We supply bench equipment to small workshops and product makers. They want a desktop filament 3D printer with a moving belt for a bed, for long parts and for runs of small parts with nobody there to clear the bed.

1. Volume: 100 printers a year.
2. Part size: at least 180 mm wide and 110 mm high. Length is limited only by what the user props up beyond the machine.
3. The belt carries up to 1 kg of print. Finished parts leave at its end without being touched.
4. It prints 1.75 mm filament in 0.2 mm layers, with the nozzle at up to 250 °C and the bed at 60 °C.
5. It takes the M6 nozzles that our customers stock. The hot end comes off with hand tools, and the rest of the machine stays set up.
6. The head travels at 130 mm/s or more between printed lines.
7. It fits a bench space 600 mm long, 500 mm wide and 400 mm high, with spool and adapter apart. One person carries it: 8 kg at most.
8. It runs from our 24 V, 150 W adapter, which has a 5.5 x 2.5 mm plug. Jobs come over USB.
9. One switch cuts motors and heaters together. A failed temperature sensor must not leave a heater on.
10. A power cut must not let the nozzle damage the belt.
11. It works indoors, dry, at 15 to 30 °C.
12. The maker is a general machine shop with milling, turning, welding, sheet metal, sawing and plastic printing. It buys in castings, mouldings, extrusions, springs, plating and assembled circuit boards.

## Design

**What the brief fixes**

Any length means that the belt must be one of the printing axes. The loads are small: 10 N of print on the bed, and a moving gantry of about 0.8 kg. Stiffness, resolution and heat decide more than strength.

**Slanted layers**

1. *Layer plane at 45° to the belt.* An upright gantry over a belt clears small parts, but can't print one longer than its own travel. A slanted layer can, because the belt moves on after each one. For 110 mm of height the head travels 156 mm along a 45° slope, and 220 mm at 30°. At 60° the belt lies 30° from the nozzle's axis, and the nozzle's cone, about 33° a side, would hit it. At 45° the frame is also symmetrical, so gantry slopes and braces are one part, 353.6 mm long.

2. *Frame of 20 mm slotted aluminium profile.* A welded frame would need separate guides. Here the slopes are the tracks for the V wheels, and the slots take every bracket.

3. *Width, from the head outward.* I allow 10 mm each side of a 180 mm part for a skirt and 1 mm more to each stop, so X travel is 202 mm. The 62 mm head plate makes the beam 264 mm. Spacers, side plates and wheels then put the rails 330 mm apart inside and the frame at 370 mm.

**Moving the head without carrying motors**

4. *Two crossed belts, both motors fixed.* A motor on the carriage would add 390 g to 0.8 kg. In a CoreXY layout both motors stay at the top, and two GT2 belts run over eight idlers to the head. Thirty-tooth pulleys give 60 mm a turn, so 150 mm/s along one axis is only 150 rpm.
   - Y: the weight along the slope is 0.82 x 9.81 x 0.707 = 5.7 N, and 3 m/s² adds 2.5 N. Each motor gives 0.3 N m / 9.55 mm = 31 N.
   - X: the 0.25 kg head needs 0.8 N at 3 m/s², plus the drag of cable and tube.

5. *Metal in the beam joint.* The beam's end screws clamp keyed aluminium spacers. The PETG side blocks carry idlers but lie outside this joint, so plastic creep can't loosen the beam.

6. *Stops, but no brake yet.* Without current the gantry can slide down. An M4 stop screw in each lower idler block holds a side plate at rest with the nozzle's low edge 0.1 mm above the belt, but can't yet catch a free slide.

**A belt that stays flat and keeps its step**

7. *Rollers.* Each is a 30 mm tube with 0.5 mm of bonded rubber. The drive shaft turns in two 608 bearings. The idler's axle stands still, and its roller turns on two 6900 bearings. Pull screws through the cross members square one roller, and tension and track the belt with the other.

8. *Conveyor drive.* A 0.9° motor drives through 20 and 26 teeth: 0.3 x 1.3 = 0.39 N m, or 25 N at the roller. A 1 kg print at a friction of 0.3 needs 3 N, plus the belt's own drag. One full step moves the belt 0.19 mm, and a 0.2 mm layer needs 0.283 mm. A geared motor would be finer. I keep the gantry's motor type and rely on microsteps, which is the main compromise here.

9. *A plate inside the belt.* Rollers alone would let the belt sag under the nozzle. A 3 mm plate stands 0.5 mm above the rollers, so tension draws the belt down on it. Its folded ends reach the rails, on four screws with 34 N springs (11.4 N/mm x 3 mm). One pair stands under the print line. The plate is independent of the rollers, so tracking doesn't upset its level.

10. *Release.* The 60 W foil covers 90 mm of belt path around and after the print line. Beyond it the part cools, and a bevelled plate at the drive end lifts it off.

**Heat and filament**

11. *Feeder on the frame.* On the head it would add a 325 g motor. At the apex it pushes through about 500 mm of PTFE tube, at the price of slower retraction. The 11 mm wheel gives 0.28 / 0.0055 = 51 N. The spring's 21 N, over a 31 : 15.5 lever, pinches with 42 N.

12. *All-metal heat break.* Its neck is 2.8 mm outside, 2 mm inside and 2 mm long: about 41 K/W in stainless steel. About 200 / 41 = 5 W flows through it to the finned sink, and the PTFE ends on the cold side. Sink and mount are aluminium, which stays stiff when the sink warms. Two screws from the front release the hot end, whose leads must also be freed from the head socket, and the tube from its collet.

13. *Heater block set off-centre.* It reaches 6 mm down the slope and 14 mm up it. The other way round, it would cut into the belt.

**Supply and wiring**

14. The load is 5.6 A x 24 V = 134 W. One rocker switch feeds everything. The cartridge has a second cut-out transistor on its own output, and the foil a thermal fuse. The case sits between the gantry motors, clear of prints. The long fixed cables lie in the profile slots. One flexible cable and the feed tube arch over to the head, held upright at both ends.

**Making 100 a year**

- Profiles: sawn and tapped, the cross members also drilled.
- Plates, case and brackets: laser cut, bent where needed. No tooling.
- Pillow, idler and side blocks, belt anchor and switch mount: printed in PETG, with metal inserts or nuts for the machine screws; the home switches take tapping screws.
- Corner blocks, apex cubes, beam spacers, feeder and hot end bodies: milled.
- Rollers' tubes and plugs, shafts, sleeves and feeder wheel: turned.
- Bought: motors, pulleys, idlers, V wheels, bearings, belts, fans, switches, nozzle, heaters, driver modules and fasteners.

**Assembly and service**

1. Load the slot nuts and join the base.
2. Build rollers and bed, slip the belt over them, lower all together and tension.
3. Fit the gantry slopes, build head and carriages on the beam, and run the gantry onto its rails from the top.
4. Close the apex and fit the braces.
5. Fit hot end, idler blocks, motors and belts. Slide the lower blocks to take up slack, then each motor to tension its own belt and square the beam.
6. Fit conveyor drive, feeder, controller and cables.
7. Track the belt, set the stops and level the bed along the print line, the last two with nozzle and bed hot: heat brings the tip about 0.06 mm nearer the belt.

**Check against the brief**

- 100 a year: not shown yet. No piece needs a mould or die, but the machine hours for two printers a week, with ten printed pieces each, have still to be added up.
- Part size: met, 202 mm of travel and 181.6 x 0.707 = 128 mm of height. Length: met, nothing crosses the belt's way out at that height.
- 1 kg on the belt: to be tested. Each spring's 34 N exceeds the 10 N load, but the sag in mid-bed, about 0.1 mm, is an estimate.
- Parts leaving untouched: to be tested for each filament.
- 1.75 mm filament: met, with 2 mm bores. Layers of 0.2 mm: to be tested, because of the coarse belt step; if they come out uneven, the conveyor needs the geared motor.
- 250 °C and 60 °C: 40 W and 60 W are fitted; to be tested.
- M6 nozzle: met for pointed ones 13 mm long with a 4 mm cone; with a 2 mm cone, the hexagon would touch the belt. A question to the buyer: do your customers stock these too? At 45° I can't make them fit. Hot end removal: two screws hold it, but freeing its leads from the head socket is to be tested; if hand tools can't do it, they need a plug of their own.
- 130 mm/s: designed for 150, to be tested.
- Space: met by the machine itself, about 533 x 454 x 345 mm with the outboard conveyor motor. How high the cable and tube arches rise with the gantry at the top is to be tested.
- 8 kg: met by estimate. I planned 6 kg; the groups add up to nearer 7: profiles 1.8, motors 1.5, rollers and belt 1.0, gantry without its beam 0.7, bed 0.6, the rest about 1.4.
- Adapter: met, 134 W of 150. USB: the case has a window for it, but the board's socket isn't in the model yet.
- One switch: met, the 10 A rocker carries all 5.6 A. Sensor failure: the cartridge's cut-out is to be tested. The foil's 60 W may never warm the plate to its fuse's 110 °C; that has to be worked out, and if so the foil needs a lower fuse or a second transistor.
- Power cut: not met. At rest the stop screws hold the nozzle 0.1 mm off the belt, but a free slide from the top would flex the printed blocks by more than that: 5.7 N x 182 mm, stopped within 0.14 mm of slope, is over 7000 N. Before release the gantry must be kept from sliding. A constant-force spring of about 5.7 N would balance it, but every layer works that spring through at least one stroke up and down. A part 100 mm long has at least 100 / 0.283 = 353 layers, and more the taller it is, so thirty of them make over 10 000 strokes, and many such springs are rated for no more. Its life, its place clear of both belts and its fixing to the gantry have still to be worked out. If no spring that fits lasts, the gantry motors must brake the slide instead, with their phases shorted when the supply fails. Either way is to be tested by cutting the supply with the gantry at the top, and again as it runs down to the belt. The model has neither yet.
- Indoor use: to be tested at 30 °C, where the motor drivers' cooling has least in hand. Nothing seals the machine against dust.

Weak spots: the motors run without encoders, so a lost step goes unseen. A corner of the nozzle's hexagon may pass only 0.3 mm above the belt. Changing the belt means freeing rollers and bed together, which is still to be tried in the closed frame.

design.py (build123d, millimetres) builds the pieces and their assembly, and ends with product, the parts list, where each made piece names the folder of its shop programs. Its other words: bodies: what moves as one, the first standing still; joins: how the copies of a body hold; joints: a tree, each at 0 in the pose drawn; stops: copies that meet at the end of a range; couples: gears, screws, belts and cables; followers: pushed along until they touch; springs: their two ends; cables: drawn only; order: each copy with the way it comes from, and how far; show: about six seconds of the product at work; carries: the load of its use; yearly: how many are made in a year; spec: the ratings, loads, sizes and flows of such a product; drives: what moves each axis; tools: tool points with their payload. Part 1 of 4:

FILE: design.py
"""Conveyor-belt filament printer: a CoreXY gantry at 45 degrees over an endless belt.

Gantry coordinates: u down the slope from the apex centre, v across the belt, w square to the slope, outward.
"""
import math

from build123d import *


# Screw holes
M2_CLEAR, M3_CLEAR, M4_CLEAR, M5_CLEAR = 2.2, 3.4, 4.5, 5.5
M2_CORE, M3_CORE, M4_CORE, M5_CORE, M6_CORE = 1.6, 2.5, 3.3, 4.2, 5.0
M3_SINK, M4_SINK, M5_SINK = 6.72, 8.96, 11.2  # ISO 10642 heads
M3_HEAD_BORE, M5_HEAD_BORE, M4_NUT_FLATS, M5_NUT_FLATS = 6, 10, 7.2, 8.2
M4_NUT_ROOM, M5_NUT_ROOM, WASHER_T = 5.2, 6.4, 1  # pockets for ISO 10511 lock nuts
INSERT_D, INSERT_LENGTH = 4, 4  # M3 heat-set insert
CLINCH_D = 4.2  # hole for an M3 self-clinching nut or standoff
LEAD_IN = 0.4  # chamfer at the mouth of a seat
GRIP = 3  # thickness of the brackets, plates and feet that are screwed to slot nuts

# 20-series profile
PROFILE = 20
HALF = PROFILE / 2
SLOT, LIP, CHAMBER, CHAMBER_WALL, SLOT_DEPTH = 6, 1.8, 11, 1.6, 6.1
RAIL_VEE = 0.6
BEAM_VEE = 1.4
END_THREAD = 14

# Frame
SLOPE = 45
SIN = math.sin(math.radians(SLOPE))
BASE_LENGTH = 500
SLOPE_LENGTH = BASE_LENGTH / 2 / SIN
CROSS_LENGTH = 330
RAIL_INNER = CROSS_LENGTH / 2
RAIL_Y = RAIL_INNER + HALF
CORNER_T = PROFILE * SIN
APEX_Z = PROFILE + BASE_LENGTH / 2 + CORNER_T
DRIVE_CROSS_X, IDLER_CROSS_X = -212, 240
CORNER_BASE_FLOOR, CORNER_SLOPE_FLOOR = 11, 4.5  # under the screw heads
CUBE_BORE, CUBE_FLOOR = 12, 2.4
ANGLE_LEG, ANGLE_WIDTH, ANGLE_HOLE = 20, 17, 11.5  # cast corner bracket

# Conveyor
DRIVE_X, IDLER_X, ROLLER_Z, ROLLER_D = -184.5, 193.5, 30, 31
BELT_WIDTH, BELT_T = 220, 0.5
LAGGING_T, GLUE_LINE = 0.5, 0.02  # rubber, bonded to the roller tubes
TUBE_D, TUBE_LENGTH, TUBE_WALL, TUBE_SEAT, TUBE_SEAT_DEPTH = ROLLER_D - 2 * LAGGING_T, BELT_WIDTH + 2, 2, 27, 12
PLUG_D, PLUG_LENGTH, FLANGE_D, FLANGE_T = TUBE_SEAT + 0.05, 11, 33.5, 3
HUB_D, HUB_LENGTH, PLUG_RELIEF = 20, 8, 18
ROLLER_END = TUBE_LENGTH / 2 + FLANGE_T
SHAFT_D, JOURNAL_D, STUB_D = 10, 8, 5
SHAFT_PLAY, FLAT_DEPTH = 0.02, 0.5
DRIVE_BEARING, IDLER_BEARING = (8, 22, 7), (10, 22, 6)  # 608 and 6900
DRIVE_SEAT, IDLER_SEAT, RING_PLAY = DRIVE_BEARING[1] - 0.08, IDLER_BEARING[1] - 0.01, 0.02
AXIS_HEIGHT = ROLLER_Z - PROFILE
FOOT_LENGTH, FOOT_HEIGHT, FOOT_R, FOOT_SCREW = 40, 6, 3, 14
HUMP_R, HUMP_BLEND, HUMP_CHAMFER = 10, 11, 1.5
ARCH_D, ARCH_CHAMFER = 34, 2
ARCH_LENGTH, ARCH_BORE = 20, 14
ARCH_Y = RAIL_INNER - ARCH_LENGTH
ARCH_NECK_D, ARCH_NECK_LENGTH = 24, 8  # passes the belt idlers' screws as the roller is taken up
TONGUE = (16, SLOT - 0.5, 1.6)  # guides a pillow block in its rail's slot
PULL_Y, PULL_LENGTHS = 138, (50, 70)  # screws that square the drive roller and take up the idler roller, from 5 slack to 6 tight
LUG_LENGTH, LUG_SIDE = 20, 13  # holds a pull screw's nut
SLEEVE_END, AXLE_END = RAIL_Y + HALF + 0.3, RAIL_Y + HALF + 8  # the nuts clamp the sleeves on the axle's steps, and stand clear of the printed blocks
AXLE_D, AXLE_SHOULDER, AXLE_STEP, M8_RELIEF, M8_ROOT = 12, ROLLER_END - IDLER_BEARING[2] - 1, SLEEVE_END - 4, 2, 6.3
SLEEVE_D, SLEEVE_BORE, SLEEVE_END_BORE, SLEEVE_COLLAR_D, SLEEVE_NOSE = 13, 10.2, 8.1, 16, 1.5
IDLER_END_PLAY = 0.3  # between each sleeve and its bearing
COLLAR_PLAY = 0.5  # between each sleeve's collar and its pillow block, so that the blocks slide freely between the rails
SLEEVE_START = ROLLER_END + IDLER_END_PLAY
SLEEVE_SHOULDER, SLEEVE_STEP, SLEEVE_LENGTH = ARCH_Y - COLLAR_PLAY - SLEEVE_START, AXLE_STEP - SLEEVE_START, SLEEVE_END - SLEEVE_START
DRIVE_END_PLAY = 0.3
HAND_WHEEL_D, HAND_WHEEL_EDGE = 29, 0.4
HAND_WHEEL_T, HAND_WHEEL_ACCESS = 10, 6
SLIDE_T, SLIDE_WIDTH, SLIDE_ANGLE, SLIDE_RAMP, SLIDE_LEG, SLIDE_BEND = 1, BELT_WIDTH - 2, 35, 30.5, 19, 1  # lifts prints off the belt's end
SLIDE_BEVEL, SLIDE_LAND, SLIDE_Z, SLIDE_SCREW_Y, SLIDE_SET = 20, 0.1, 22, 90, 2

# Bed: it lies inside the belt, on four levelling screws
BED_X, BED_WIDTH, BED_T, BED_FOLD, BED_BEND = (-137, 128), BELT_WIDTH + 10, 3, 15, 4
BED_ARM, BED_ARM_END, BED_SCREW_INSET = 26, RAIL_Y + 8, 14.5  # one pair of screws stands under the print line
BED_TOP = ROLLER_Z + ROLLER_D / 2 + 0.5  # over the rollers, so that the belt is drawn down on it
BED_Z, BELT_TOP, BED_MIDDLE, BED_HALF = BED_TOP - BED_T, BED_TOP + BELT_T, sum(BED_X) / 2, (BED_X[1] - BED_X[0]) / 2
POST_FLATS, POST_LENGTH, POST_STUB, POST_THREAD = 7, 10, 6, 7
POST_TOP = PROFILE + WASHER_T + POST_LENGTH
BED_SPRING_D, BED_SPRING_WIRE, BED_SPRING_COILS, BED_SPRING_FREE, BED_SPRING_LENGTH = 7, 1, 4, 15, BED_Z - POST_TOP
FOIL_X, FOIL_WIDTH, FOIL_T = (30, 120), 200, 0.25
FOIL_JOINT, FOIL_JOINT_AT = (12, 12, 5), (111.5, 106)

# NEMA 17 steppers: face, M3 pattern, pilot and shaft
MOTOR_SIDE, MOTOR_PITCH, MOTOR_PILOT, MOTOR_SHAFT, SHAFT_LENGTH = 42, 31, 22, 5, 24
AXIS_MOTOR, FEEDER_MOTOR = (51, 10, 14), (44, 12, 12)  # length, front cap, rear cap
MOTOR_THREAD, ROTOR_D, LEAD_STUB, LEAD_FROM_REAR = 4.5, 25.6, 8.5, 7
LEAD_D, LEAD_SPREAD = 1.8, (1.9, 0.8)  # four wires: along the shaft and across it
SEAM = (0.5, 0.8, 28)  # between caps and stator: width, depth, length
PILOT_HOLE = MOTOR_PILOT + 1
MOTOR_HOLES = [(x * MOTOR_PITCH / 2, y * MOTOR_PITCH / 2) for x, y in ((1, 1), (-1, 1), (-1, -1), (1, -1))]

# GT2 belts, 2 mm pitch and 6 mm wide
GT2_PITCH, GT2_WIDTH, GT2_T, GT2_BACK, GT2_CORD = 2, 6, 1.4, 0.8, 0.254
GANTRY_TEETH, CONVEYOR_MOTOR_TEETH, ROLLER_TEETH, IDLER_TEETH = 30, 20, 26, 20
PULLEY_LENGTH, PULLEY_TRACK, PULLEY_HUB = 16, 7, 16
PULLEY_MIDDLE = 1 + PULLEY_TRACK / 2  # from the flange end to the middle of the belt
IDLER_FLANGE, IDLER_WIDTH, IDLER_RACE = 18, 9, 7
BELT_PLANE = 6


def tip_radius(teeth):
    return teeth * GT2_PITCH / 2 / math.pi - GT2_CORD


# Conveyor motor
CONVEYOR_MOTOR_U, CONVEYOR_MOTOR_W, CONVEYOR_MOTOR_LEAN = 11, -345.5, 3
CONVEYOR_MOTOR_Y = -(RAIL_Y + HALF + 1 + SHAFT_LENGTH)
CONVEYOR_MOTOR_X, CONVEYOR_MOTOR_Z = (CONVEYOR_MOTOR_U + CONVEYOR_MOTOR_W) * SIN, APEX_Z + (CONVEYOR_MOTOR_W - CONVEYOR_MOTOR_U) * SIN
SHORT_BELT_Y = -(RAIL_Y + HALF + 7)
PULLEY_FLANGE_Y = SHORT_BELT_Y + PULLEY_MIDDLE
SHAFT_STEP = PULLEY_FLANGE_Y - PULLEY_LENGTH
SHAFT_NEAR, SHAFT_FAR = SHAFT_STEP - HAND_WHEEL_T, ARCH_Y + DRIVE_BEARING[2] + 1
BRACKET_T, STAR_SIDE, STAR_CHAMFER, STAR_BEND = 3, 43, 3.5, 2
STAR_FLANGE = CONVEYOR_MOTOR_U + HALF  # from the motor's axis to the brace's outer face
STAR_HEIGHT, STAR_EAR, STAR_RELIEF, STAR_SCREW = -CONVEYOR_MOTOR_Y - RAIL_INNER, 5, 7.5, 12  # the bracket slides down the brace to tension the short belt
STAR_TURN = -SLOPE - CONVEYOR_MOTOR_LEAN

# Gantry
GANTRY_U, Y_UP = 185, 94
X_TRAVEL = 202  # from stop to stop, for a print 200 wide
WHEEL_D, WHEEL_WIDTH, WHEEL_FLAT, WHEEL_RIB_D, WHEEL_SEAT = 24.4, 10.2, 5.8, 13, 15.94
WHEEL_BEARING, SHIM_T = (5, 16, 5), 1  # 625
WHEEL_STACK = 2 * WHEEL_BEARING[2] + SHIM_T
WHEEL_PITCH, WHEEL_PRELOAD = 35, 0.06
SPACER_D, SPACER_BORE, SPACER_LENGTH, SPACER_EDGE = 8, 5.1, 6, 0.2
ECCENTRIC_FLATS, ECCENTRIC_BOSS, ECCENTRIC_BOSS_LENGTH, ECCENTRIC_THROW, ECCENTRIC_NOSE = 10, 7.1, 2.5, 0.8, 1
ECCENTRIC_HOLE = 7.2
WHEEL_OFFSET = SPACER_LENGTH + WHEEL_STACK / 2


def wheel_reach(vee):
    """From a profile's centre to the axle of a wheel that the eccentric spacers press into its vee."""
    return HALF + WHEEL_D / 2 - (SLOT / 2 + vee - WHEEL_FLAT / 2) - WHEEL_PRELOAD


SIDE_WHEEL_W, HEAD_WHEEL_W = wheel_reach(RAIL_VEE), wheel_reach(BEAM_VEE)
SIDE_PLATE_U, SIDE_PLATE_BOTTOM, NEAR_PLATE_TOP, FAR_PLATE_TOP = (-26.5, 27), -30, 26.5, 34.5
SIDE_PLATE_T = 5
SETTING_SHIM_T = 0.5  # chosen from 0 to 1, so that the gantry's wheels meet both rails
SIDE_PLATE_V = RAIL_Y - WHEEL_OFFSET - SETTING_SHIM_T - SIDE_PLATE_T
HEAD_PLATE_U, HEAD_PLATE_T, HEAD_PLATE_HEIGHT, HEAD_PLATE_R = 180, 3, 66, 3
HEAD_PLATE_WIDTH, HEAD_WHEEL_PITCH = 62, 38
BEAM_U = HEAD_PLATE_U + HEAD_PLATE_T + WHEEL_OFFSET
BEAM_LENGTH = 264
BEAM_END, BEAM_OFFSET = BEAM_LENGTH / 2, BEAM_U - GANTRY_U
GANTRY_MOTOR_U = 40
GANTRY_MOTOR_V = 145.5
PULLEY_R, IDLER_R = tip_radius(GANTRY_TEETH) + GT2_T / 2, tip_radius(IDLER_TEETH) + GT2_T / 2
INNER_RUN, OUTER_RUN = GANTRY_MOTOR_V - PULLEY_R, GANTRY_MOTOR_V + PULLEY_R
INNER_IDLER_V, OUTER_IDLER_V = INNER_RUN - IDLER_R, OUTER_RUN - IDLER_R
SIDE_IDLER = -WHEEL_PITCH / 2  # along u from the carriage centre
TOWER_U, TOWER_W, TOWER_R = (-30, -10), (-25, 17.5), 3.5
TOWER_V, SIDE_BLOCK_U, SIDE_BLOCK_W = (121, 148), (-26, BEAM_OFFSET - HALF - 0.3), 15
IDLER_STACK = BELT_PLANE + IDLER_WIDTH / 2
IDLER_ROOM = IDLER_STACK + 0.1
BELT_WINDOW, KEY, KEY_X = (3.2, 8.2), (3, 3, SLOT - 0.1), 8
BELT_GROOVE = 5  # depth from the side plate: the outer belt's teeth clear its floor
BEAM_SCREW_SHANK, BEAM_SCREW_THREAD = 3.9, 10  # both belts' edges pass the smooth, reduced shank
BEAM_SPACER_WIDTH, BEAM_SPACER_LENGTH, BEAM_SPACER_WINDOW = 25, SIDE_PLATE_V - BEAM_END, (4, 9)
BEAM_SPACER_SCREW, BEAM_SPACER_THREAD = (6.5, 7), 7
SIDE_SCREWS, SIDE_SCREW_W, SIDE_HEAD_W, SIDE_NUT_W, KEY_WAY = (-18, -6), 5, -13.6, 14, 4.5
MOTOR_PLATE_U = (-20, 61)
MOTOR_TAKE_UP, MOTOR_LET_OUT = 2, 1  # each motor slides to tension its own belt
MOTOR_PLATE_V = (118, RAIL_Y + HALF)
MOTOR_PLATE_SLOPE_SCREWS, MOTOR_PLATE_BAR_SCREWS = (22, 50), (128, 154)

# Idler blocks at the foot of the slope
BLOCK_U, BLOCK_LENGTH, BLOCK_TOP, BLOCK_BOTTOM, BLOCK_R, BLOCK_CHAMFER = 330, 25, 20.5, -17, 5, 2
INNER_AXLE, BLOCK_SET_SCREW = -6.7, 6.3
BLOCK_V, BLOCK_PLAY, BLOCK_SCREW, AXLE_SEAT, AXLE_HEAD_BORE = (118, RAIL_Y + 15), 0.15, 5.5, 15, 9
STOP_V, STOP_W, STOP_LENGTH, STOP_WALL, STOP_RIB = SIDE_PLATE_V + SIDE_PLATE_T / 2, 4, 45, 5, (154, 1.2)  # the gantry's stop screws, threaded to the head and held by lock nuts

# Home switches
SWITCH_BODY, SWITCH_PITCH, SWITCH_SEAT = (9.5, 20, 8), 9.5, 6.5
SWITCH_SEAMS, SWITCH_SEAM, SWITCH_COLLAR = (2, 7), 0.3, (1, 6, 6)  # base and cover; the collar round the plunger
PLUNGER_OFFSET, PLUNGER_Z, PLUNGER_D, PLUNGER_LENGTH, PLUNGER_TRAVEL = 4, 3.3, 4.2, 5.5, 2.5
Y_SWITCH_U, MOUNT_U, MOUNT_CHAMFER = 304, (298, 316.5), 2
Y_SWITCH_V = STOP_V - PLUNGER_OFFSET
MOUNT_DECK_U, MOUNT_DECK_T, MOUNT_SCREW_U = 303, 6.5, 308.5
X_SWITCH_U, X_SWITCH_V = 166, -16  # on the head
SWITCH_HOLES = [(-SWITCH_BODY[0] + 3, y * SWITCH_PITCH / 2) for y in (-1, 1)]
SWITCH_PILOT = 1.9

# Head and hot end
NOZZLE_U, TIP_W = 160, -88
HOT_MOUNT_U, HOT_MOUNT_TOP, HOT_MOUNT_R, HOT_MOUNT_HEEL = (-17.5, 18.5), 13.4, 5, 6
HOT_MOUNT_WIDTH, RISER, RISER_SCREW, SINK_SCREW_SEAT = 26, (11, 7, 21.5), (7, 17), 2  # riser: thickness, from and to height; its screws across and up
SINK_W, SINK_T, SINK_LENGTH, SINK_TOP, SINK_CORE = -37, 12, 29, 9.7, 9
FIN_GAP, FIN_PITCH, FIN_GAPS = 2, 3, 5
SINK_WIDTH, SINK_SCREW, SINK_THREAD = 25, (2.5, 9), 11
FAN_SIDE, FAN_T, FAN_PITCH, FAN_SEAT, FAN_THREAD = 25, 7, 20, 2.2, 4
COLLET_D, COLLET_LENGTH, FEED_TUBE_D, FILAMENT_D, FILAMENT_BORE = 7, 5, 4, 1.75, 2
COLLET_RING, TUBE_BORE = (9, 1.5), 4.2
HEATER_W, HEATER_U, HEATER_HEIGHT = -70, (-14, 6), 10
HEATER_WIDTH = 20
CARTRIDGE_D, CARTRIDGE_U, CARTRIDGE_DEPTH, HEATER_SLIT = 6, -7, 6, 0.6
SENSOR_D, SENSOR_DEPTH, SENSOR_SCREW_DEPTH = 2, 8, 4
SENSOR_LENGTH, SENSOR_THREAD, PINCH_U, PINCH_SEAT, PINCH_SEAT_D = 5, 4.4, -12.1, 2, 4.2
HEATER_GAP = SINK_W - SINK_LENGTH - HEATER_W
COLLAR_D, COLLAR_GAP = 8, 0.4
COLLAR_RECESS_D, COLLAR_RECESS = COLLAR_D + 0.5, 0.8  # the block has more than a whole turn between collar and nozzle, so it can always be set square
NECK_D, NECK = 2.8, (1.2, 3.2)
BREAK_UPPER, M6_LENGTH, M6_RELIEF, M6_ROOT = 10, 5, 1.5, 4.6
NOZZLE_FLATS, NOZZLE_HEX, NOZZLE_CONE, NOZZLE_CONE_D, NOZZLE_LAND, ORIFICE = 7, 3.7, 4, 6, 0.7, 0.4
NOZZLE_GAP = HEATER_W - HEATER_HEIGHT - TIP_W - NOZZLE_HEX - NOZZLE_CONE  # the nozzle seals on the heat break, not on the block
BELT_GAP = 0.1  # under the low edge of the nozzle's land, with the gantry on its stop screws
Y_DOWN = round((APEX_Z - BELT_TOP - BELT_GAP) / SIN - NOZZLE_U + TIP_W - NOZZLE_LAND / 2, 1)
ANCHOR_U, ANCHOR_WIDTH, ANCHOR_HEIGHT, ANCHOR_SLOT, ANCHOR_TEETH = (-11.5, 12.5), 28, 18, 1.5, 5  # about the side idlers' line
ANCHOR_RIB = (0.6, 0.8)  # height and width, between the teeth of a GT2 belt
ANCHOR_SCREW, KEEPER_SCREWS, KEEPER_T, TUBE_HOLE = 7, (-2.5, 8), 1, 5
ANCHOR_LINE = GANTRY_U + SIDE_IDLER
PLUG_W, PLUG_BODY, PLUG_SCREW, PLUG_EAR = 20, (11, 12, 10), 9.5, 2  # head socket

# Feeder: x runs along the filament, z away from the motor
FEEDER_U, FEEDER_W, FEEDER_BEND, FEEDER_LEG_W, BRACKET_CHAMFER = -40.5, -22, 3, 31, 5
FEEDER_BRACKET_WIDTH, FEEDER_BRACKET_SCREW = 44, 13
FEEDER_BASE_T, FEEDER_BLOCK_X, FEEDER_BLOCK_TOP, FEEDER_R, FEEDER_SCREW_SEAT = 4, 11.5, 17, 1.5, 14
FEED_WHEEL_D, FEED_HUB_D, FEED_WHEEL_Z, FEED_HUB_LENGTH, FEED_WHEEL_LENGTH, FILAMENT_Z = 11, 14, 4.3, 4.4, 10, 11.3
FEEDER_BORE, FEED_WHEEL_BORE, FILAMENT_GUIDE = FEED_HUB_D + 2, MOTOR_SHAFT + 0.02, 3
FUNNEL_D, FUNNEL_ANGLE, GUIDE_MOUTH = 6, 60, 5  # lead a curled filament in
FILAMENT_Y = (FEED_WHEEL_D + FILAMENT_D) / 2
PINCH_BEARING, PINCH_GROOVE = (3, 12, 4), 1  # V623
PINCH_Y = FILAMENT_Y + PINCH_BEARING[1] / 2 - PINCH_GROOVE + FILAMENT_D / 2 / math.sin(math.radians(60))
PINCH_Z = FILAMENT_Z - PINCH_BEARING[2] / 2
LEVER_X, LEVER_Z, LEVER_DECK, LEVER_TIP, LEVER_ARM, LEVER_BOSS = (-20, -10.5), (4.1, 14.3), 8.3, (-25, -36), 7, 5
PIVOT = MOTOR_HOLES[1]
BUSH_D, BUSH_BORE, BUSH_LENGTH, BUSH_FLANGE_D, BUSH_FLANGE_T = 5, 3.1, 8.6, 7, 1
BUSH_RECESS_D, BUSH_RECESS_Z = BUSH_FLANGE_D + 0.4, FEEDER_BASE_T + BUSH_LENGTH - 0.1
SPRING_Y, SPRING_Z, SPRING_D, SPRING_WIRE, SPRING_POCKET = -MOTOR_PITCH / 2, 10, 7, 0.9, 1
SPRING_POCKET_D, SPRING_COILS, SPRING_FREE = SPRING_D + 0.5, 9, 26.5
SPRING_SCREW_X, SPRING_SCREW_LENGTH = -29.5, 20
SEAT_T, SEAT_SOCKET, SEAT_SPIGOT_D, SEAT_SPIGOT = 3, 0.8, 4.4, 15
SEAT_X = SPRING_SCREW_X + SPRING_SCREW_LENGTH - SEAT_SOCKET
SPRING_LENGTH = FEEDER_BLOCK_X + SPRING_POCKET - SEAT_X - SEAT_T
LEVER_OPEN = 7.5

# Controller, between the gantry motors: x runs across the printer, y up the slope toward its front
CASE_LENGTH, CASE_WIDTH, CASE_T, CASE_U = 236, 39, 1.5, 41
LID_PLAY, FLAP_GAP, CASE_SCREW_X, CASE_SHELF = 0.2, 3.2, 112, 12
BOARD_LENGTH, BOARD_WIDTH, BOARD_T, BOARD_R, BOARD_X, BOARD_Z = 210, 34, 1.6, 2, 10, 6
BOARD_HOLE, BOARD_CORNERS, BOARD_MIDDLE = 3.2, [(x, y) for x in (-101, 101) for y in (-12.5, 12.5)], [(0, -12.5), (0, 6)]
SOCKETS = {"conveyor": -84, "A": -61, "B": -38, "feeder": -15, "fan": 10, "Y home": 22, "head": 40.5, "bed": 60.5, "supply": 91}
SOCKET_Y, SOCKET_TOP, USB_X, USB_WINDOW = -12.5, 7, 22, (12, 8.5)
MOTORS = ("conveyor", "A", "B", "feeder")
DRIVER, DRIVER_ROWS, DRIVER_LEGS, DRIVER_Y = (15.2, 20.3, 1.6), 12.7, 11, 1.6  # plug-in module on its sockets and pins
DRIVER_CHIP, DRIVER_SINK = (4.4, 9.7, 1.1), (9, 9, 6)
PILLAR_LENGTH = 30  # the fan clears the drivers' heat sinks by 3
CASE_HEIGHT = BOARD_Z + BOARD_T + PILLAR_LENGTH + CASE_T
JACK_X, JACK_HOLE, ROCKER_X, ROCKER_CUTOUT, PANEL_Z = 66, 8.2, 44, (19, 12.7), 24
CASE_FAN, FAN_SLOTS, VENT = (BOARD_X + SOCKETS["A"], DRIVER_Y), (8, 14, 17, 14, 8), (2, 20, 4.5, 8)  # vents: width, length, pitch, count
VENT_X, GROMMET_HOLE, GROMMET_NOTCH, GROMMET_BORE, GROMMET_X, GROMMET_Z = 20, 13, 11, 10, (-105, 98), 29

# What holds the cables
HEAD_CABLE_D, BUSH_HOLE, BUSH_NOTCH, BUSH_AT = 5, 11, 5.5, (BOARD_X + SOCKETS["head"], -10.5)  # strain relief bush in the lid
P_CLIP_T, P_CLIP_WIDTH, P_CLIP_SCREW, HEAD_CLIP_W, TUBE_CLIP_Z = 0.8, 6, 7, 29.5, 28
CLIP, CLIP_BORE = (18, 10, 1.2), 3.1  # cable grip: width, length, wall
BED_CLIP_Y, BAR_CLIP_V = 140, 135
TIE_BORE, TIE_T, TIE_WIDTH, TIE_HEAD = 9, 1, 2.5, 4.5
COVER_LENGTH, COVER_WALL, COVER_BARB = 60, 0.6, 0.3
BRACE_COVERS_W, SLOPE_COVERS_U, BASE_COVERS_X = (-120, -250), (90, 180, 270), (30, -70, -170)

UP = (Align.CENTER, Align.CENTER, Align.MIN)
DOWN = (Align.CENTER, Align.CENTER, Align.MAX)
X, Y, Z = Vector(1, 0, 0), Vector(0, 1, 0), Vector(0, 0, 1)


def at(origin, z=Z, x=None):
    """A place whose z axis, and x axis if it matters, point as given."""
    return Location(Plane(origin, x_dir=x, z_dir=z))


def block(xs, ys, zs, mode=Mode.ADD):
    """A box between the given limits."""
    with Locations((sum(xs) / 2, sum(ys) / 2, sum(zs) / 2)):
        Box(abs(xs[1] - xs[0]), abs(ys[1] - ys[0]), abs(zs[1] - zs[0]), mode=mode)


def blind(d, depth):
    """A hole that only goes down from the current locations."""
    Cylinder(d / 2, depth, align=DOWN, mode=Mode.SUBTRACT)


def countersunk(d, head, depth, angle=90):
    CounterSinkHole(d / 2, head / 2, depth, counter_sink_angle=angle)


def lead_in(d):
    """Chamfers the mouth of a hole that goes down from the current locations."""
    Cone(d / 2 - LEAD_IN, d / 2 + LEAD_IN, 2 * LEAD_IN, align=DOWN, mode=Mode.SUBTRACT)


def half_section(*points):
    """A closed outline of (radius, height) points, to be revolved about z."""
    with BuildSketch(Plane.XZ) as section:
        with BuildLine():
            Polyline(*points, close=True)
        make_face()
    return section.sketch


def ring(bore, outside, length, edge=0.0):
    with BuildPart() as part:
        Cylinder(outside / 2, length, align=UP)
        if edge:
            chamfer(part.edges().filter_by(GeomType.CIRCLE), edge)
        Hole(bore / 2)
    return part.part


def nut_slot(flats, reach):
    """A hexagon's seat that is open along +x as far as reach."""
    with BuildSketch() as slot:
        RegularPolygon(flats / 2, 6, major_radius=False)
        Rectangle(reach, flats, align=(Align.MIN, Align.CENTER))
    return slot.sketch


# Frame

def profile_section(vee):
    flank = SLOT_DEPTH - LIP - CHAMBER_WALL
    side = [(SLOT / 2 + vee, HALF), (SLOT / 2, HALF - vee), (SLOT / 2, HALF - LIP), (CHAMBER / 2, HALF - LIP),
            (CHAMBER / 2, HALF - LIP - CHAMBER_WALL), (CHAMBER / 2 - flank, HALF - SLOT_DEPTH)]
    with BuildSketch() as section:
        RectangleRounded(PROFILE, PROFILE, 1)
        with PolarLocations(0, 4):
            Polygon(*side[::-1], *[(-x, y) for x, y in side], align=None, mode=Mode.SUBTRACT)
        Circle(M5_CORE / 2, mode=Mode.SUBTRACT)
    return section.sketch


def rail(length, vee=RAIL_VEE):
    section = profile_section(vee)
    with BuildPart() as part:
        extrude(section, length, dir=Z)
        with Locations(at((0, 0, 0), -Z), at((0, 0, length))):
            blind(5, END_THREAD)
    return part.part


def make_base_rail():
    return rail(BASE_LENGTH)


def make_slope_rail():
    return rail(SLOPE_LENGTH)


PULL_HOLES = [at((HALF, 0, RAIL_INNER + side * PULL_Y), X) for side in (-1, 1)]


def make_cross_member():
    with BuildPart() as part:
        add(rail(CROSS_LENGTH))
        with Locations(*PULL_HOLES):
            blind(M5_CLEAR, PROFILE)
    return part.part


def make_x_beam():
    return rail(BEAM_LENGTH, BEAM_VEE)


CORNER_SEAT = Vector(CORNER_T / 2, 0, PROFILE + CORNER_T / 2)
DOWN_SLOPE = Vector(SIN, 0, -SIN)
CORNER_BASE_SCREW = at((CORNER_BASE_FLOOR, 0, HALF), X)
CORNER_SLOPE_SCREW = at(CORNER_SEAT + DOWN_SLOPE * CORNER_SLOPE_FLOOR, DOWN_SLOPE)


def make_corner_block():
    with BuildPart() as part:
        with BuildSketch(Plane.XZ):
            Polygon((0, 0), (CORNER_T, 0), (CORNER_T, PROFILE + CORNER_T), (0, PROFILE), align=None)
        extrude(amount=HALF, both=True)
        with Locations(CORNER_BASE_SCREW, CORNER_SLOPE_SCREW):
            blind(M5_CLEAR, CORNER_T)
            Cylinder(M5_HEAD_BORE / 2, PROFILE, align=UP, mode=Mode.SUBTRACT)
    return part.part


CUBE_SCREWS = [at(way * (CUBE_FLOOR - HALF), way) for way in (X, Y, Z)]


def make_apex_cube():
    with BuildPart() as part:
        Box(PROFILE, PROFILE, PROFILE)
        with Locations(*CUBE_SCREWS):
            blind(SPACER_BORE, CUBE_FLOOR)
            Cylinder(CUBE_BORE / 2, PROFILE, align=UP, mode=Mode.SUBTRACT)
    return part.part


def make_corner_bracket():
    with BuildPart() as part:
        with BuildSketch():
            Polygon((0, 0), (ANGLE_LEG, 0), (ANGLE_LEG, GRIP), (GRIP, ANGLE_LEG), (0, ANGLE_LEG), align=None)
        extrude(amount=ANGLE_WIDTH / 2, both=True)
        block((GRIP, ANGLE_LEG), (GRIP, ANGLE_LEG), (2.5 - ANGLE_WIDTH / 2, ANGLE_WIDTH / 2 - 2.5), Mode.SUBTRACT)
        with Locations(at((ANGLE_HOLE, GRIP, 0), Y), at((GRIP, ANGLE_HOLE, 0), X)):
            blind(6, GRIP)
    return part.part


NUT_THREAD = (-0.9, -5)  # below the profile's face


def make_slot_nut(d):
    """Slide-in nut for the 6 mm slot; x runs along the slot. A sprung ball on the slot's floor keeps it where it is put."""
    side = [(SLOT / 2 - 0.1, NUT_THREAD[0]), (SLOT / 2 - 0.1, -LIP), (5, -LIP), (5, -LIP - CHAMBER_WALL), (3.4, NUT_THREAD[1])]
    with BuildPart() as part:
        with BuildSketch(Plane.YZ):
            Polygon(*side[::-1], *[(-y, z) for y, z in side], align=None)
        extrude(amount=5, both=True)
        Hole(d / 2)
        with Locations((3.7, 0, 1 - SLOT_DEPTH)):
            Sphere(1)
    return part.part


# Conveyor

def pillow_block(seat, neck=0):
    """Stands on the rail, y pointing outboard; the arch hangs inboard, and its lug lies in line with a pull screw."""
    inner, pull, end = -HALF - ARCH_LENGTH, PULL_Y - RAIL_Y, FOOT_LENGTH / 2
    with BuildPart() as part:
        with BuildSketch(Plane.XZ) as hump:
            Rectangle(FOOT_LENGTH + 10, FOOT_HEIGHT, align=(Align.CENTER, Align.MIN))
            with Locations((0, AXIS_HEIGHT)):
                Circle(HUMP_R)
            fillet(hump.vertices().filter_by_position(Axis.X, -HUMP_R, HUMP_R).filter_by_position(Axis.Y, FOOT_HEIGHT - 0.1, FOOT_HEIGHT + 0.1), HUMP_BLEND)
        extrude(amount=HALF, both=True)
        chamfer(part.faces().sort_by(Axis.Y)[-1].edges().filter_by_position(Axis.Z, FOOT_HEIGHT - 0.1, PROFILE + 1), HUMP_CHAMFER)
        with BuildSketch():
            RectangleRounded(FOOT_LENGTH, PROFILE, FOOT_R)
        extrude(amount=PROFILE + 1, mode=Mode.INTERSECT)
        with BuildSketch(Plane.XZ):  # the chamfer runs on round the foot's ends
            with Locations((-end, FOOT_HEIGHT + HUMP_CHAMFER), (end, FOOT_HEIGHT + HUMP_CHAMFER)):
                RegularPolygon(2 * HUMP_CHAMFER, 4)
        extrude(amount=HALF, both=True, mode=Mode.SUBTRACT)
        with Locations(at((0, inner + neck, AXIS_HEIGHT), Y)):
            add(ring(1, ARCH_D, ARCH_LENGTH - neck, ARCH_CHAMFER))
        with Locations(at((0, inner, AXIS_HEIGHT), Y)):
            Cylinder(ARCH_NECK_D / 2, ARCH_LENGTH, align=UP)
        with BuildSketch(Plane.XZ.offset(HALF)):  # the foot runs into the arch
            add(hump.sketch_local)
            with Locations((0, AXIS_HEIGHT)):
                Circle(ARCH_D / 2, mode=Mode.INTERSECT)
        extrude(amount=ARCH_CHAMFER)
        block((-ARCH_D, ARCH_D), (inner, -HALF), (-PROFILE, 0), Mode.SUBTRACT)
        block((-LUG_LENGTH / 2, LUG_LENGTH / 2), (inner, -HALF), (-HALF - LUG_SIDE / 2, AXIS_HEIGHT / 2))
        with Locations((0, pull + 0.5, -HALF)):
            Box(LUG_LENGTH, LUG_SIDE, LUG_SIDE)
        with Locations(at((0, pull, -HALF), X)):
            Hole(M5_CLEAR / 2)
        with BuildSketch(Plane((0, pull, -HALF), x_dir=-Y, z_dir=X)):
            add(nut_slot(M5_NUT_FLATS, LUG_SIDE))
        extrude(amount=M5_NUT_ROOM / 2, both=True, mode=Mode.SUBTRACT)
        Box(*TONGUE, align=DOWN)
        with Locations(at((0, inner, AXIS_HEIGHT), -Y)):
            for d, depth in seat:
                blind(d, depth)
            lead_in(seat[0][0])
        with Locations((-FOOT_SCREW, 0, GRIP), (FOOT_SCREW, 0, GRIP)):
            blind(M5_CLEAR, GRIP)
            Cylinder(M5_HEAD_BORE / 2, PROFILE, align=UP, mode=Mode.SUBTRACT)
    return part.part


def make_drive_pillow_block():
    return pillow_block([(DRIVE_SEAT, DRIVE_BEARING[2]), (ARCH_BORE, DRIVE_BEARING[2] + 1.5), (JOURNAL_D + 1, ARCH_LENGTH + PROFILE)])  # seat for a 608 bearing


def make_idler_pillow_block():
    return pillow_block([(SLEEVE_D + 0.2, ARCH_LENGTH + PROFILE)], ARCH_NECK_LENGTH)


def make_roller_tube():
    with BuildPart() as part:
        Cylinder(TUBE_D / 2, TUBE_LENGTH)
        Hole(TUBE_D / 2 - TUBE_WALL)
        with Locations(at((0, 0, TUBE_LENGTH / 2)), at((0, 0, -TUBE_LENGTH / 2), -Z)):
            blind(TUBE_SEAT, TUBE_SEAT_DEPTH)
            lead_in(TUBE_SEAT)
    return part.part


PLUG_OUTLINE = [(PLUG_D / 2 - 0.5, -PLUG_LENGTH), (PLUG_D / 2, 1 - PLUG_LENGTH), (PLUG_D / 2, 0), (FLANGE_D / 2, 0), (FLANGE_D / 2, FLANGE_T)]
HUB_SCREW_Z = FLANGE_T + HUB_LENGTH / 2


def make_drive_plug():
    end = FLANGE_T + HUB_LENGTH
    section = half_section((0, -PLUG_LENGTH), *PLUG_OUTLINE, (HUB_D / 2, FLANGE_T), (HUB_D / 2, end - 0.5), (HUB_D / 2 - 0.5, end), (0, end))
    with BuildPart() as part:
        revolve(section, Axis.Z)
        Hole(SHAFT_D / 2)
        with Locations((0, 0, end), at((0, 0, -PLUG_LENGTH), -Z)):
            lead_in(SHAFT_D)
        with Locations(at((HUB_D / 2, 0, HUB_SCREW_Z), X)):
            blind(4, HUB_D / 2)
    return part.part


def make_idler_plug():
    section = half_section((0, -PLUG_LENGTH), *PLUG_OUTLINE, (0, FLANGE_T))
    with BuildPart() as part:
        revolve(section, Axis.Z)
        with Locations((0, 0, FLANGE_T)):
            CounterBoreHole(PLUG_RELIEF / 2, IDLER_SEAT / 2, IDLER_BEARING[2])  # seat for a 6900 bearing
            lead_in(IDLER_SEAT)
    return part.part


SHOULDER = ARCH_Y - DRIVE_END_PLAY
HUB_SCREW_Y = TUBE_LENGTH / 2 + HUB_SCREW_Z
HUB_FLAT = 8
SHAFT_FLATS = [*[(SHAFT_D, y - HUB_FLAT / 2, y + HUB_FLAT / 2) for y in (-HUB_SCREW_Y, HUB_SCREW_Y)],
               (JOURNAL_D, SHAFT_STEP + 1, SHAFT_STEP + HUB_FLAT), (STUB_D, SHAFT_NEAR + 1.5, SHAFT_STEP - 1.5)]  # on diameter, from, to


def make_drive_shaft():
    """The journals are a sliding fit in the bearings, so that the far pillow block comes off for a change of belt."""
    body, journal, stub = (SHAFT_D - SHAFT_PLAY) / 2, (JOURNAL_D - 0.01) / 2, (STUB_D - SHAFT_PLAY) / 2
    section = half_section((0, SHAFT_NEAR), (stub - 0.4, SHAFT_NEAR), (stub, SHAFT_NEAR + 0.4), (stub, SHAFT_STEP), (journal - 0.4, SHAFT_STEP), (journal, SHAFT_STEP + 0.4),
                           (journal, -SHOULDER), (body - 0.3, -SHOULDER), (body, 0.3 - SHOULDER), (body, SHOULDER - 0.3), (body - 0.3, SHOULDER), (journal, SHOULDER),
                           (journal, SHAFT_FAR - 0.4), (journal - 0.4, SHAFT_FAR), (0, SHAFT_FAR))
    with BuildPart() as part:
        revolve(section, Axis.Z)
        for d, start, end in SHAFT_FLATS:
            block((d / 2 - FLAT_DEPTH, d), (-d, d), (start, end), Mode.SUBTRACT)
    return part.part


def make_idler_axle():
    body, end = (SHAFT_D - 0.01) / 2, JOURNAL_D / 2
    half = [(AXLE_D / 2, AXLE_SHOULDER), (body, AXLE_SHOULDER), (body, AXLE_STEP - SPACER_EDGE), (body - SPACER_EDGE, AXLE_STEP), (M8_ROOT / 2, AXLE_STEP), (M8_ROOT / 2, AXLE_STEP + M8_RELIEF),
            (end, AXLE_STEP + M8_RELIEF), (end, AXLE_END - 0.8), (end - 0.8, AXLE_END), (0, AXLE_END)]
    section = half_section(*[(r, -z) for r, z in half[::-1]], *half)
    with BuildPart() as part:
        revolve(section, Axis.Z)
    return part.part


def make_axle_sleeve():
    """Its nut clamps it on the axle's step. The nose stops the bearing's inner ring, which slides on the axle, so no clamp load passes through the balls."""
    r, collar = SLEEVE_D / 2, SLEEVE_COLLAR_D / 2
    section = half_section((0, 0), (r - SPACER_EDGE, 0), (r, SPACER_EDGE), (r, SLEEVE_NOSE), (collar, SLEEVE_NOSE), (collar, SLEEVE_SHOULDER), (r, SLEEVE_SHOULDER),
                           (r, SLEEVE_LENGTH - SPACER_EDGE), (r - SPACER_EDGE, SLEEVE_LENGTH), (0, SLEEVE_LENGTH))
    with BuildPart() as part:
        revolve(section, Axis.Z)
        Hole(SLEEVE_END_BORE / 2)
        with Locations(at((0, 0, 0), -Z)):
            blind(SLEEVE_BORE, SLEEVE_STEP)
    return part.part


def make_hand_wheel():
    with BuildPart() as part:
        add(ring(STUB_D, HAND_WHEEL_D, HAND_WHEEL_T, HAND_WHEEL_EDGE))
        with Locations((0, 0, HAND_WHEEL_T)):
            lead_in(STUB_D)
        with Locations(at((HAND_WHEEL_D / 2, 0, HAND_WHEEL_T / 2), X)):
            blind(3, HAND_WHEEL_D / 2)
            blind(M3_CLEAR, HAND_WHEEL_ACCESS)
    return part.part


def make_conveyor_belt():
    """Round both rollers and over the bed's flat."""
    flat = BED_HALF - BED_BEND - BED_T
    with BuildPart() as part:
        with BuildSketch(Plane.XZ):
            for more, mode in ((BELT_T, Mode.ADD), (0, Mode.SUBTRACT)):
                r = ROLLER_D / 2 + more
                with BuildLine():
                    Polyline((DRIVE_X, ROLLER_Z + r), (BED_MIDDLE - flat, BED_TOP + more), (BED_MIDDLE + flat, BED_TOP + more), (IDLER_X, ROLLER_Z + r))
                    CenterArc((IDLER_X, ROLLER_Z), r, -90, 180)
                    Line((IDLER_X, ROLLER_Z - r), (DRIVE_X, ROLLER_Z - r))
                    CenterArc((DRIVE_X, ROLLER_Z), r, 90, 180)
                make_face(mode=mode)
        extrude(amount=BELT_WIDTH / 2, both=True)
    return part.part


def channel(width, height, length, thickness, radius):
    """A U of sheet, open upward, across y and along x."""
    with BuildPart() as part:
        with BuildSketch(Plane.YZ) as section:
            Rectangle(width, height, align=(Align.CENTER, Align.MIN))
            with Locations((0, thickness)):
                Rectangle(width - 2 * thickness, height, align=(Align.CENTER, Align.MIN), mode=Mode.SUBTRACT)
            fillet(section.vertices().group_by(Axis.Y)[1], radius)
            fillet(section.vertices().group_by(Axis.Y)[0], radius + thickness)
        extrude(amount=length / 2, both=True)
    return part.part


BED_SCREWS = [(end * (BED_HALF - BED_SCREW_INSET), side * RAIL_Y) for end in (-1, 1) for side in (-1, 1)]


def make_bed_plate():
    """Lies on its face here. Both ends are folded into beams that reach the rails; the belt runs on and off over the bends."""
    with BuildPart() as part:
        add(channel(2 * BED_HALF, BED_FOLD, 2 * BED_ARM_END, BED_T, BED_BEND), rotation=(0, 0, 90))
        with BuildSketch():
            with GridLocations(0, BED_WIDTH + BED_ARM_END, 1, 2):
                RectangleRounded(2 * (BED_HALF - BED_ARM), BED_ARM_END, 8)
        extrude(amount=BED_T, mode=Mode.SUBTRACT)
        with Locations(*[at((x, y, 0), -Z) for x, y in BED_SCREWS]):
            countersunk(M4_CLEAR, M4_SINK, BED_T)
    return part.part


def make_bed_spring():
    return ring(BED_SPRING_D - 2 * BED_SPRING_WIRE, BED_SPRING_D, BED_SPRING_LENGTH)


def make_bed_foil():
    with BuildPart() as part:
        block(FOIL_X, (-FOIL_WIDTH / 2, FOIL_WIDTH / 2), (-FOIL_T, 0))
        with Locations(FOIL_JOINT_AT):  # potted joint with the cable, bonded to the plate like the foil
            Box(*FOIL_JOINT, align=DOWN)
        with Locations((sum(FOIL_X) / 2, 0)):  # thermistor and thermal fuse
            Box(12, 20, 1.2, align=DOWN)
    return part.part


SLIDE_FOLD = 90 - SLIDE_ANGLE
SLIDE_LEG_WAY = X.rotate(Axis.Y, -SLIDE_FOLD)
SLIDE_SCREWS = [at(X * SLIDE_RAMP + Y * side * SLIDE_SCREW_Y + SLIDE_LEG_WAY * (SLIDE_Z - HALF), SLIDE_LEG_WAY.rotate(Axis.Y, 90), Y) for side in (-1, 1)]


def make_slide_plate():
    """Lies on its face here, the bevelled edge on x = 0; the leg's slots set that edge 0.4 off the belt."""
    with BuildPart() as part:
        with BuildSketch(Plane.XZ) as side:
            knee, foot = Vector(SLIDE_RAMP, 0), Vector(SLIDE_RAMP, 0) + X.rotate(Axis.Z, SLIDE_FOLD) * SLIDE_LEG
            inside = knee + Vector(-math.tan(math.radians(SLIDE_FOLD / 2)), 1) * SLIDE_T
            heel = (SLIDE_T - SLIDE_LAND) / math.tan(math.radians(SLIDE_BEVEL))
            Polygon((0, 0), knee, foot, foot + Y.rotate(Axis.Z, SLIDE_FOLD) * SLIDE_T, inside, (heel, SLIDE_T), (0, SLIDE_LAND), align=None)
            fillet(side.vertices().sort_by_distance(knee)[0], SLIDE_BEND + SLIDE_T)
            fillet(side.vertices().sort_by_distance(inside)[0], SLIDE_BEND)
        extrude(amount=SLIDE_WIDTH / 2, both=True)
        with BuildSketch(*[Plane(place) for place in SLIDE_SCREWS]):
            SlotCenterToCenter(SLIDE_SET, M5_CLEAR, rotation=90)
        extrude(amount=-SLIDE_T, mode=Mode.SUBTRACT)
    return part.part


def make_short_belt():
    span = math.hypot(DRIVE_X - CONVEYOR_MOTOR_X, ROLLER_Z - CONVEYOR_MOTOR_Z)
    large, small = tip_radius(ROLLER_TEETH), tip_radius(CONVEYOR_MOTOR_TEETH)
    lean = Vector((large - small) / span, math.sqrt(1 - ((large - small) / span) ** 2))
    with BuildPart() as part:
        with BuildSketch():
            for more, mode in ((GT2_BACK, Mode.ADD), (0, Mode.SUBTRACT)):
                a, b = lean * (large + more), Vector(span, 0) + lean * (small + more)
                with BuildLine():
                    ThreePointArc((a.X, a.Y), (-large - more, 0), (a.X, -a.Y))
                    Line((a.X, -a.Y), (b.X, -b.Y))
                    ThreePointArc((b.X, -b.Y), (span + small + more, 0), (b.X, b.Y))
                    Line((b.X, b.Y), (a.X, a.Y))
                make_face(mode=mode)
        extrude(amount=GT2_WIDTH / 2, both=True)
    return part.part


def bent_angle(reach, height, radius, width):
    """A 90 degree bend of bracket sheet: the web lies on z = 0, the leg's outer face at x = reach."""
    with BuildPart() as part:
        with BuildSketch(Plane.XZ) as side:
            Polygon((-reach - width, 0), (reach, 0), (reach, height), (reach - BRACKET_T, height), (reach - BRACKET_T, BRACKET_T), (-reach - width, BRACKET_T), align=None)
            fillet(side.vertices().sort_by_distance((reach, 0, 0))[0], radius + BRACKET_T)
            fillet(side.vertices().sort_by_distance((reach - BRACKET_T, BRACKET_T, 0))[0], radius)
        extrude(amount=width / 2, both=True)
    return part.part


STAR_HOLES = [Vector(x, y).rotate(Axis.Z, STAR_TURN) for x, y in MOTOR_HOLES]
STAR_SCREWS = [at((STAR_FLANGE + BRACKET_T, y, -CONVEYOR_MOTOR_Y - RAIL_Y), X, Y) for y in (-STAR_SCREW, STAR_SCREW)]


def make_conveyor_motor_bracket():
    """The motor sits on z = 0; two tongues lie on the brace. The motor fits square to the bracket or upright."""
    reach, root = STAR_FLANGE + BRACKET_T, STAR_FLANGE - STAR_BEND - 2
    with BuildPart() as part:
        add(bent_angle(reach, STAR_HEIGHT, STAR_BEND, STAR_SIDE))
        block((-2 * STAR_SIDE, -STAR_SIDE / 2), (-STAR_SIDE, STAR_SIDE), (0, BRACKET_T), Mode.SUBTRACT)
        chamfer(part.faces().sort_by(Axis.X)[0].edges().filter_by(Axis.Z), STAR_CHAMFER)
        block((root, reach), (-STAR_RELIEF, STAR_RELIEF), (0, STAR_HEIGHT), Mode.SUBTRACT)
        with BuildSketch():  # ears under the motor's corners
            with PolarLocations(0, 4):
                SlotCenterPoint((0, 0), (math.hypot(*MOTOR_HOLES[0]) - 0.5, 0), 2 * STAR_EAR, rotation=-CONVEYOR_MOTOR_LEAN)
        extrude(amount=BRACKET_T)
        Hole(PILOT_HOLE / 2)
        with Locations(*[(p.X, p.Y, BRACKET_T) for p in STAR_HOLES], *[(x, y, BRACKET_T) for x, y in MOTOR_HOLES]):
            blind(M3_CLEAR, BRACKET_T)
        with Locations(*STAR_SCREWS):
            countersunk(M3_CLEAR, M3_SINK, BRACKET_T)
    return part.part

# Motors, pulleys and idlers

def stepper_case(length, front, rear, cover):
    """Front face on z = 0, leads toward +x; an eight-pole stator between two cast caps."""
    with BuildPart() as part:
        for start, height in ((0, front), (rear - length, rear)):
            with BuildSketch(Plane.XY.offset(start)) as cap:
                Rectangle(MOTOR_SIDE, MOTOR_SIDE)
                chamfer(cap.vertices(), 4.2)
            extrude(amount=-height)
        if cover:
            with BuildSketch(Plane.XY.offset(cover - length)):
                Rectangle(MOTOR_SIDE + 1, MOTOR_SIDE + 1)
                offset(cap.sketch_local, -SEAM[1], kind=Kind.INTERSECTION, mode=Mode.SUBTRACT)
            extrude(amount=SEAM[0], mode=Mode.SUBTRACT)
        else:
            chamfer(part.faces().sort_by(Axis.Z)[0].edges() + part.faces().sort_by(Axis.Z)[-1].edges(), 0.8)
        with BuildSketch(Plane.XY.offset(2 - front)) as stack:
            Rectangle(MOTOR_SIDE + 0.4, MOTOR_SIDE + 0.4)
            if cover:
                Circle(25.1, mode=Mode.INTERSECT)
            else:
                chamfer(stack.vertices(), 6.8)
        extrude(amount=front + rear - 4 - length)
        with Locations((0, 0, 2 - front + SEAM[0] / 2), (0, 0, rear - 2 - length - SEAM[0] / 2)), PolarLocations(MOTOR_SIDE / 2, 4):
            Box(2 * SEAM[1], SEAM[2], SEAM[0], mode=Mode.SUBTRACT)
        Cylinder(MOTOR_PILOT / 2, 2, align=UP)
        with BuildSketch(Plane.XY.offset(-6)):
            Circle(18.5)
            with PolarLocations(16, 8):
                Rectangle(8, 7, mode=Mode.SUBTRACT)
            Circle(ROTOR_D / 2 + 0.2)
        extrude(amount=13 - length, mode=Mode.SUBTRACT)
        with Locations((0, 0, 2)):
            blind(MOTOR_SHAFT + 0.06, length - 0.5)
        with Locations(*MOTOR_HOLES):
            blind(3, MOTOR_THREAD)
        with Locations(*[at((x, y, -length), -Z, X) for x, y in MOTOR_HOLES]):  # tie screws
            blind(6.8, 4.2)
            with Locations((0, 0, -4.2)):
                Cylinder(2.6, 4, align=UP)
            Box(3.8, 0.9, 3.4, align=DOWN, mode=Mode.SUBTRACT)
            Box(0.9, 3.8, 3.4, align=DOWN, mode=Mode.SUBTRACT)
        with BuildSketch(Plane.YZ.offset(MOTOR_SIDE / 2 - 1)):
            with Locations((0, LEAD_FROM_REAR - length)), Locations(*[spot for way in (-1, 1) for spot in ((0, way * LEAD_SPREAD[0]), (way * LEAD_SPREAD[1], 0))]):
                Circle(LEAD_D / 2)
        extrude(amount=LEAD_STUB + 1)
    return part.part


def stepper_rotor(length):
    with BuildPart() as part:
        with Locations((0, 0, 3 - length)):
            Cylinder(MOTOR_SHAFT / 2, length - 3 + SHAFT_LENGTH, align=UP)
        chamfer(part.edges().sort_by(Axis.Z)[-1], 0.3)
        with Locations((0, 0, -6.1)):
            Cylinder(ROTOR_D / 2, length - 13.2, align=DOWN)
        block((MOTOR_SHAFT / 2 - FLAT_DEPTH, MOTOR_SHAFT), (-MOTOR_SHAFT, MOTOR_SHAFT), (3, SHAFT_LENGTH), Mode.SUBTRACT)
    return part.part


PULLEY_SCREW_Z = PULLEY_LENGTH - 3.5


def pulley_flange(teeth):
    return round(2 * tip_radius(teeth) + 3.6)


def make_pulley(teeth, bore=MOTOR_SHAFT):
    """GT2 pulley: flange on z = 0, hub above, set screws along x and y."""
    flange = pulley_flange(teeth)
    with BuildPart() as part:
        Cylinder(flange / 2, 1, align=UP)
        with BuildSketch(Plane.XY.offset(1)):
            Circle(tip_radius(teeth))
            with PolarLocations(tip_radius(teeth) - 0.2, teeth):
                Circle(0.56, mode=Mode.SUBTRACT)
        extrude(amount=PULLEY_TRACK)
        with Locations((0, 0, 1 + PULLEY_TRACK)):
            Cylinder(flange / 2, 1, align=UP)
            Cylinder(PULLEY_HUB / 2, PULLEY_LENGTH - 1 - PULLEY_TRACK, align=UP)
        Hole(bore / 2 + 0.01)
        with Locations(*[at(way * PULLEY_HUB / 2 + Z * PULLEY_SCREW_Z, way) for way in (X, Y)]):
            blind(3, PULLEY_HUB / 2 - 1.8)
    return part.part


def make_idler_wheel():
    r, half = tip_radius(IDLER_TEETH), PULLEY_TRACK / 2
    side = [(r, half), (IDLER_FLANGE / 2, half), (IDLER_FLANGE / 2, half + 0.7), (IDLER_RACE / 2 + 1.05, half + 0.7), (IDLER_RACE / 2 + 1.05, 2.05), (IDLER_RACE / 2 + 1.55, 2.05)]
    section = half_section(*[(r, -z) for r, z in side[::-1]], *side)
    with BuildPart() as part:
        revolve(section, Axis.Z)
    return part.part


def make_idler_race():
    with BuildPart() as part:
        Cylinder(IDLER_RACE / 2 + 1, IDLER_WIDTH)
        Cylinder(IDLER_RACE / 2 + 1.5, 4)
        Hole(2.52)
    return part.part


def bearing_inner(size, outside):
    return ring(size[0], outside, size[2])


def bearing_outer(size, inside):
    return ring(inside + RING_PLAY, size[1], size[2], 0.3)


# Gantry

def make_v_wheel():
    r, edge = WHEEL_D / 2, WHEEL_WIDTH / 2
    side = [(r, WHEEL_FLAT / 2), (r - edge + WHEEL_FLAT / 2, edge), (WHEEL_SEAT / 2 + 0.3, edge), (WHEEL_SEAT / 2, edge - 0.3), (WHEEL_SEAT / 2, SHIM_T / 2), (WHEEL_RIB_D / 2, SHIM_T / 2)]
    section = half_section(*[(r, -z) for r, z in side[::-1]], *side)
    with BuildPart() as part:
        revolve(section, Axis.Z)
    return part.part


def make_wheel_spacer():
    return ring(SPACER_BORE, SPACER_D, SPACER_LENGTH, SPACER_EDGE)


def make_short_idler_spacer():
    return ring(SPACER_BORE, SPACER_D, 2 * BELT_PLANE - IDLER_WIDTH, SPACER_EDGE)


def make_long_idler_spacer():
    return ring(SPACER_BORE, SPACER_D, 2 * BELT_PLANE, SPACER_EDGE)


def make_eccentric_spacer():
    """The boss turns in the plate below z = 0; the axle lies off its centre, toward +x."""
    with BuildPart() as part:
        with BuildSketch():
            RegularPolygon(ECCENTRIC_FLATS / 2, 6, major_radius=False)
        extrude(amount=SPACER_LENGTH - ECCENTRIC_NOSE)
        with Locations((0, 0, -ECCENTRIC_BOSS_LENGTH)):
            Cylinder(ECCENTRIC_BOSS / 2, SPACER_LENGTH + ECCENTRIC_BOSS_LENGTH, align=UP)
        chamfer(part.edges().sort_by(Axis.Z)[0], 0.3)
        with Locations((ECCENTRIC_THROW, 0)):
            Hole(SPACER_BORE / 2)
    return part.part


def axle_holes(pitch, reach):
    """(x, y, d): plain axles above the profile, eccentric ones below it."""
    return [(x, reach, SPACER_BORE) for x in (-pitch / 2, pitch / 2)] + [(x - ECCENTRIC_THROW, -reach, ECCENTRIC_HOLE) for x in (-pitch / 2, pitch / 2)]


def side_screws(side):
    """(u, w) of a side plate's small screws, two for the side block and two for the beam spacer: they lie clear of that side's outer belt run."""
    return [(u, side * SIDE_SCREW_W) for u in SIDE_SCREWS] + [(BEAM_OFFSET + way * BEAM_SPACER_SCREW[0], side * BEAM_SPACER_SCREW[1]) for way in (-1, 1)]


def side_plate(side, top):
    """x along u and y along w, so that z points to the near side."""
    outer = SIDE_PLATE_T if side < 0 else 0
    with BuildPart() as part:
        with BuildSketch() as plate:
            with Locations((SIDE_PLATE_U[0], SIDE_PLATE_BOTTOM)):
                Rectangle(SIDE_PLATE_U[1] - SIDE_PLATE_U[0], top - SIDE_PLATE_BOTTOM, align=Align.MIN)
            fillet(plate.vertices(), 0.5)
        extrude(amount=SIDE_PLATE_T)
        for x, y, d in axle_holes(WHEEL_PITCH, SIDE_WHEEL_W):
            with Locations((x, y)):
                Hole(d / 2)
        with Locations(at((BEAM_OFFSET, 0, outer), -side * Z)):
            countersunk(M5_CLEAR, M5_SINK, SIDE_PLATE_T)
        with Locations(*[at((u, w, outer), -side * Z) for u, w in side_screws(side)]):
            countersunk(M3_CLEAR, M3_SINK, SIDE_PLATE_T)
    return part.part


def make_near_side_plate():
    return side_plate(-1, NEAR_PLATE_TOP)


def make_far_side_plate():
    return side_plate(1, FAR_PLATE_TOP)


BEAM_SPACER_HOLES = [(way * BEAM_SPACER_SCREW[0], -BEAM_SPACER_SCREW[1], BEAM_SPACER_LENGTH) for way in (-1, 1)]
INNER_BELT_Z, OUTER_BELT_Z = INNER_RUN - BEAM_END, BEAM_SPACER_LENGTH - BELT_GROOVE


def make_beam_spacer():
    """From the beam's end on z = 0 to the side plate, x along u: the beam screw clamps metal only, and both belts pass through."""
    with BuildPart() as part:
        Box(PROFILE, BEAM_SPACER_WIDTH, BEAM_SPACER_LENGTH, align=UP)
        with Locations((-KEY_X, 0), (KEY_X, 0)):  # keys in the beam's slots
            Box(KEY[0], KEY[2], KEY[1], align=DOWN)
        with BuildSketch(Plane.YZ):
            with Locations((-BELT_PLANE, INNER_BELT_Z)):
                SlotOverall(BEAM_SPACER_WINDOW[1], BEAM_SPACER_WINDOW[0])
        extrude(amount=HALF, both=True, mode=Mode.SUBTRACT)
        block((-HALF, HALF), (BELT_PLANE - BELT_WINDOW[1] / 2, BELT_PLANE + BELT_WINDOW[1] / 2), (OUTER_BELT_Z, BEAM_SPACER_LENGTH), Mode.SUBTRACT)
        Hole(M5_CLEAR / 2)
        with Locations(*BEAM_SPACER_HOLES):
            blind(3, BEAM_SPACER_THREAD)
            blind(M3_CORE, BEAM_SPACER_THREAD + 2)
    return part.part
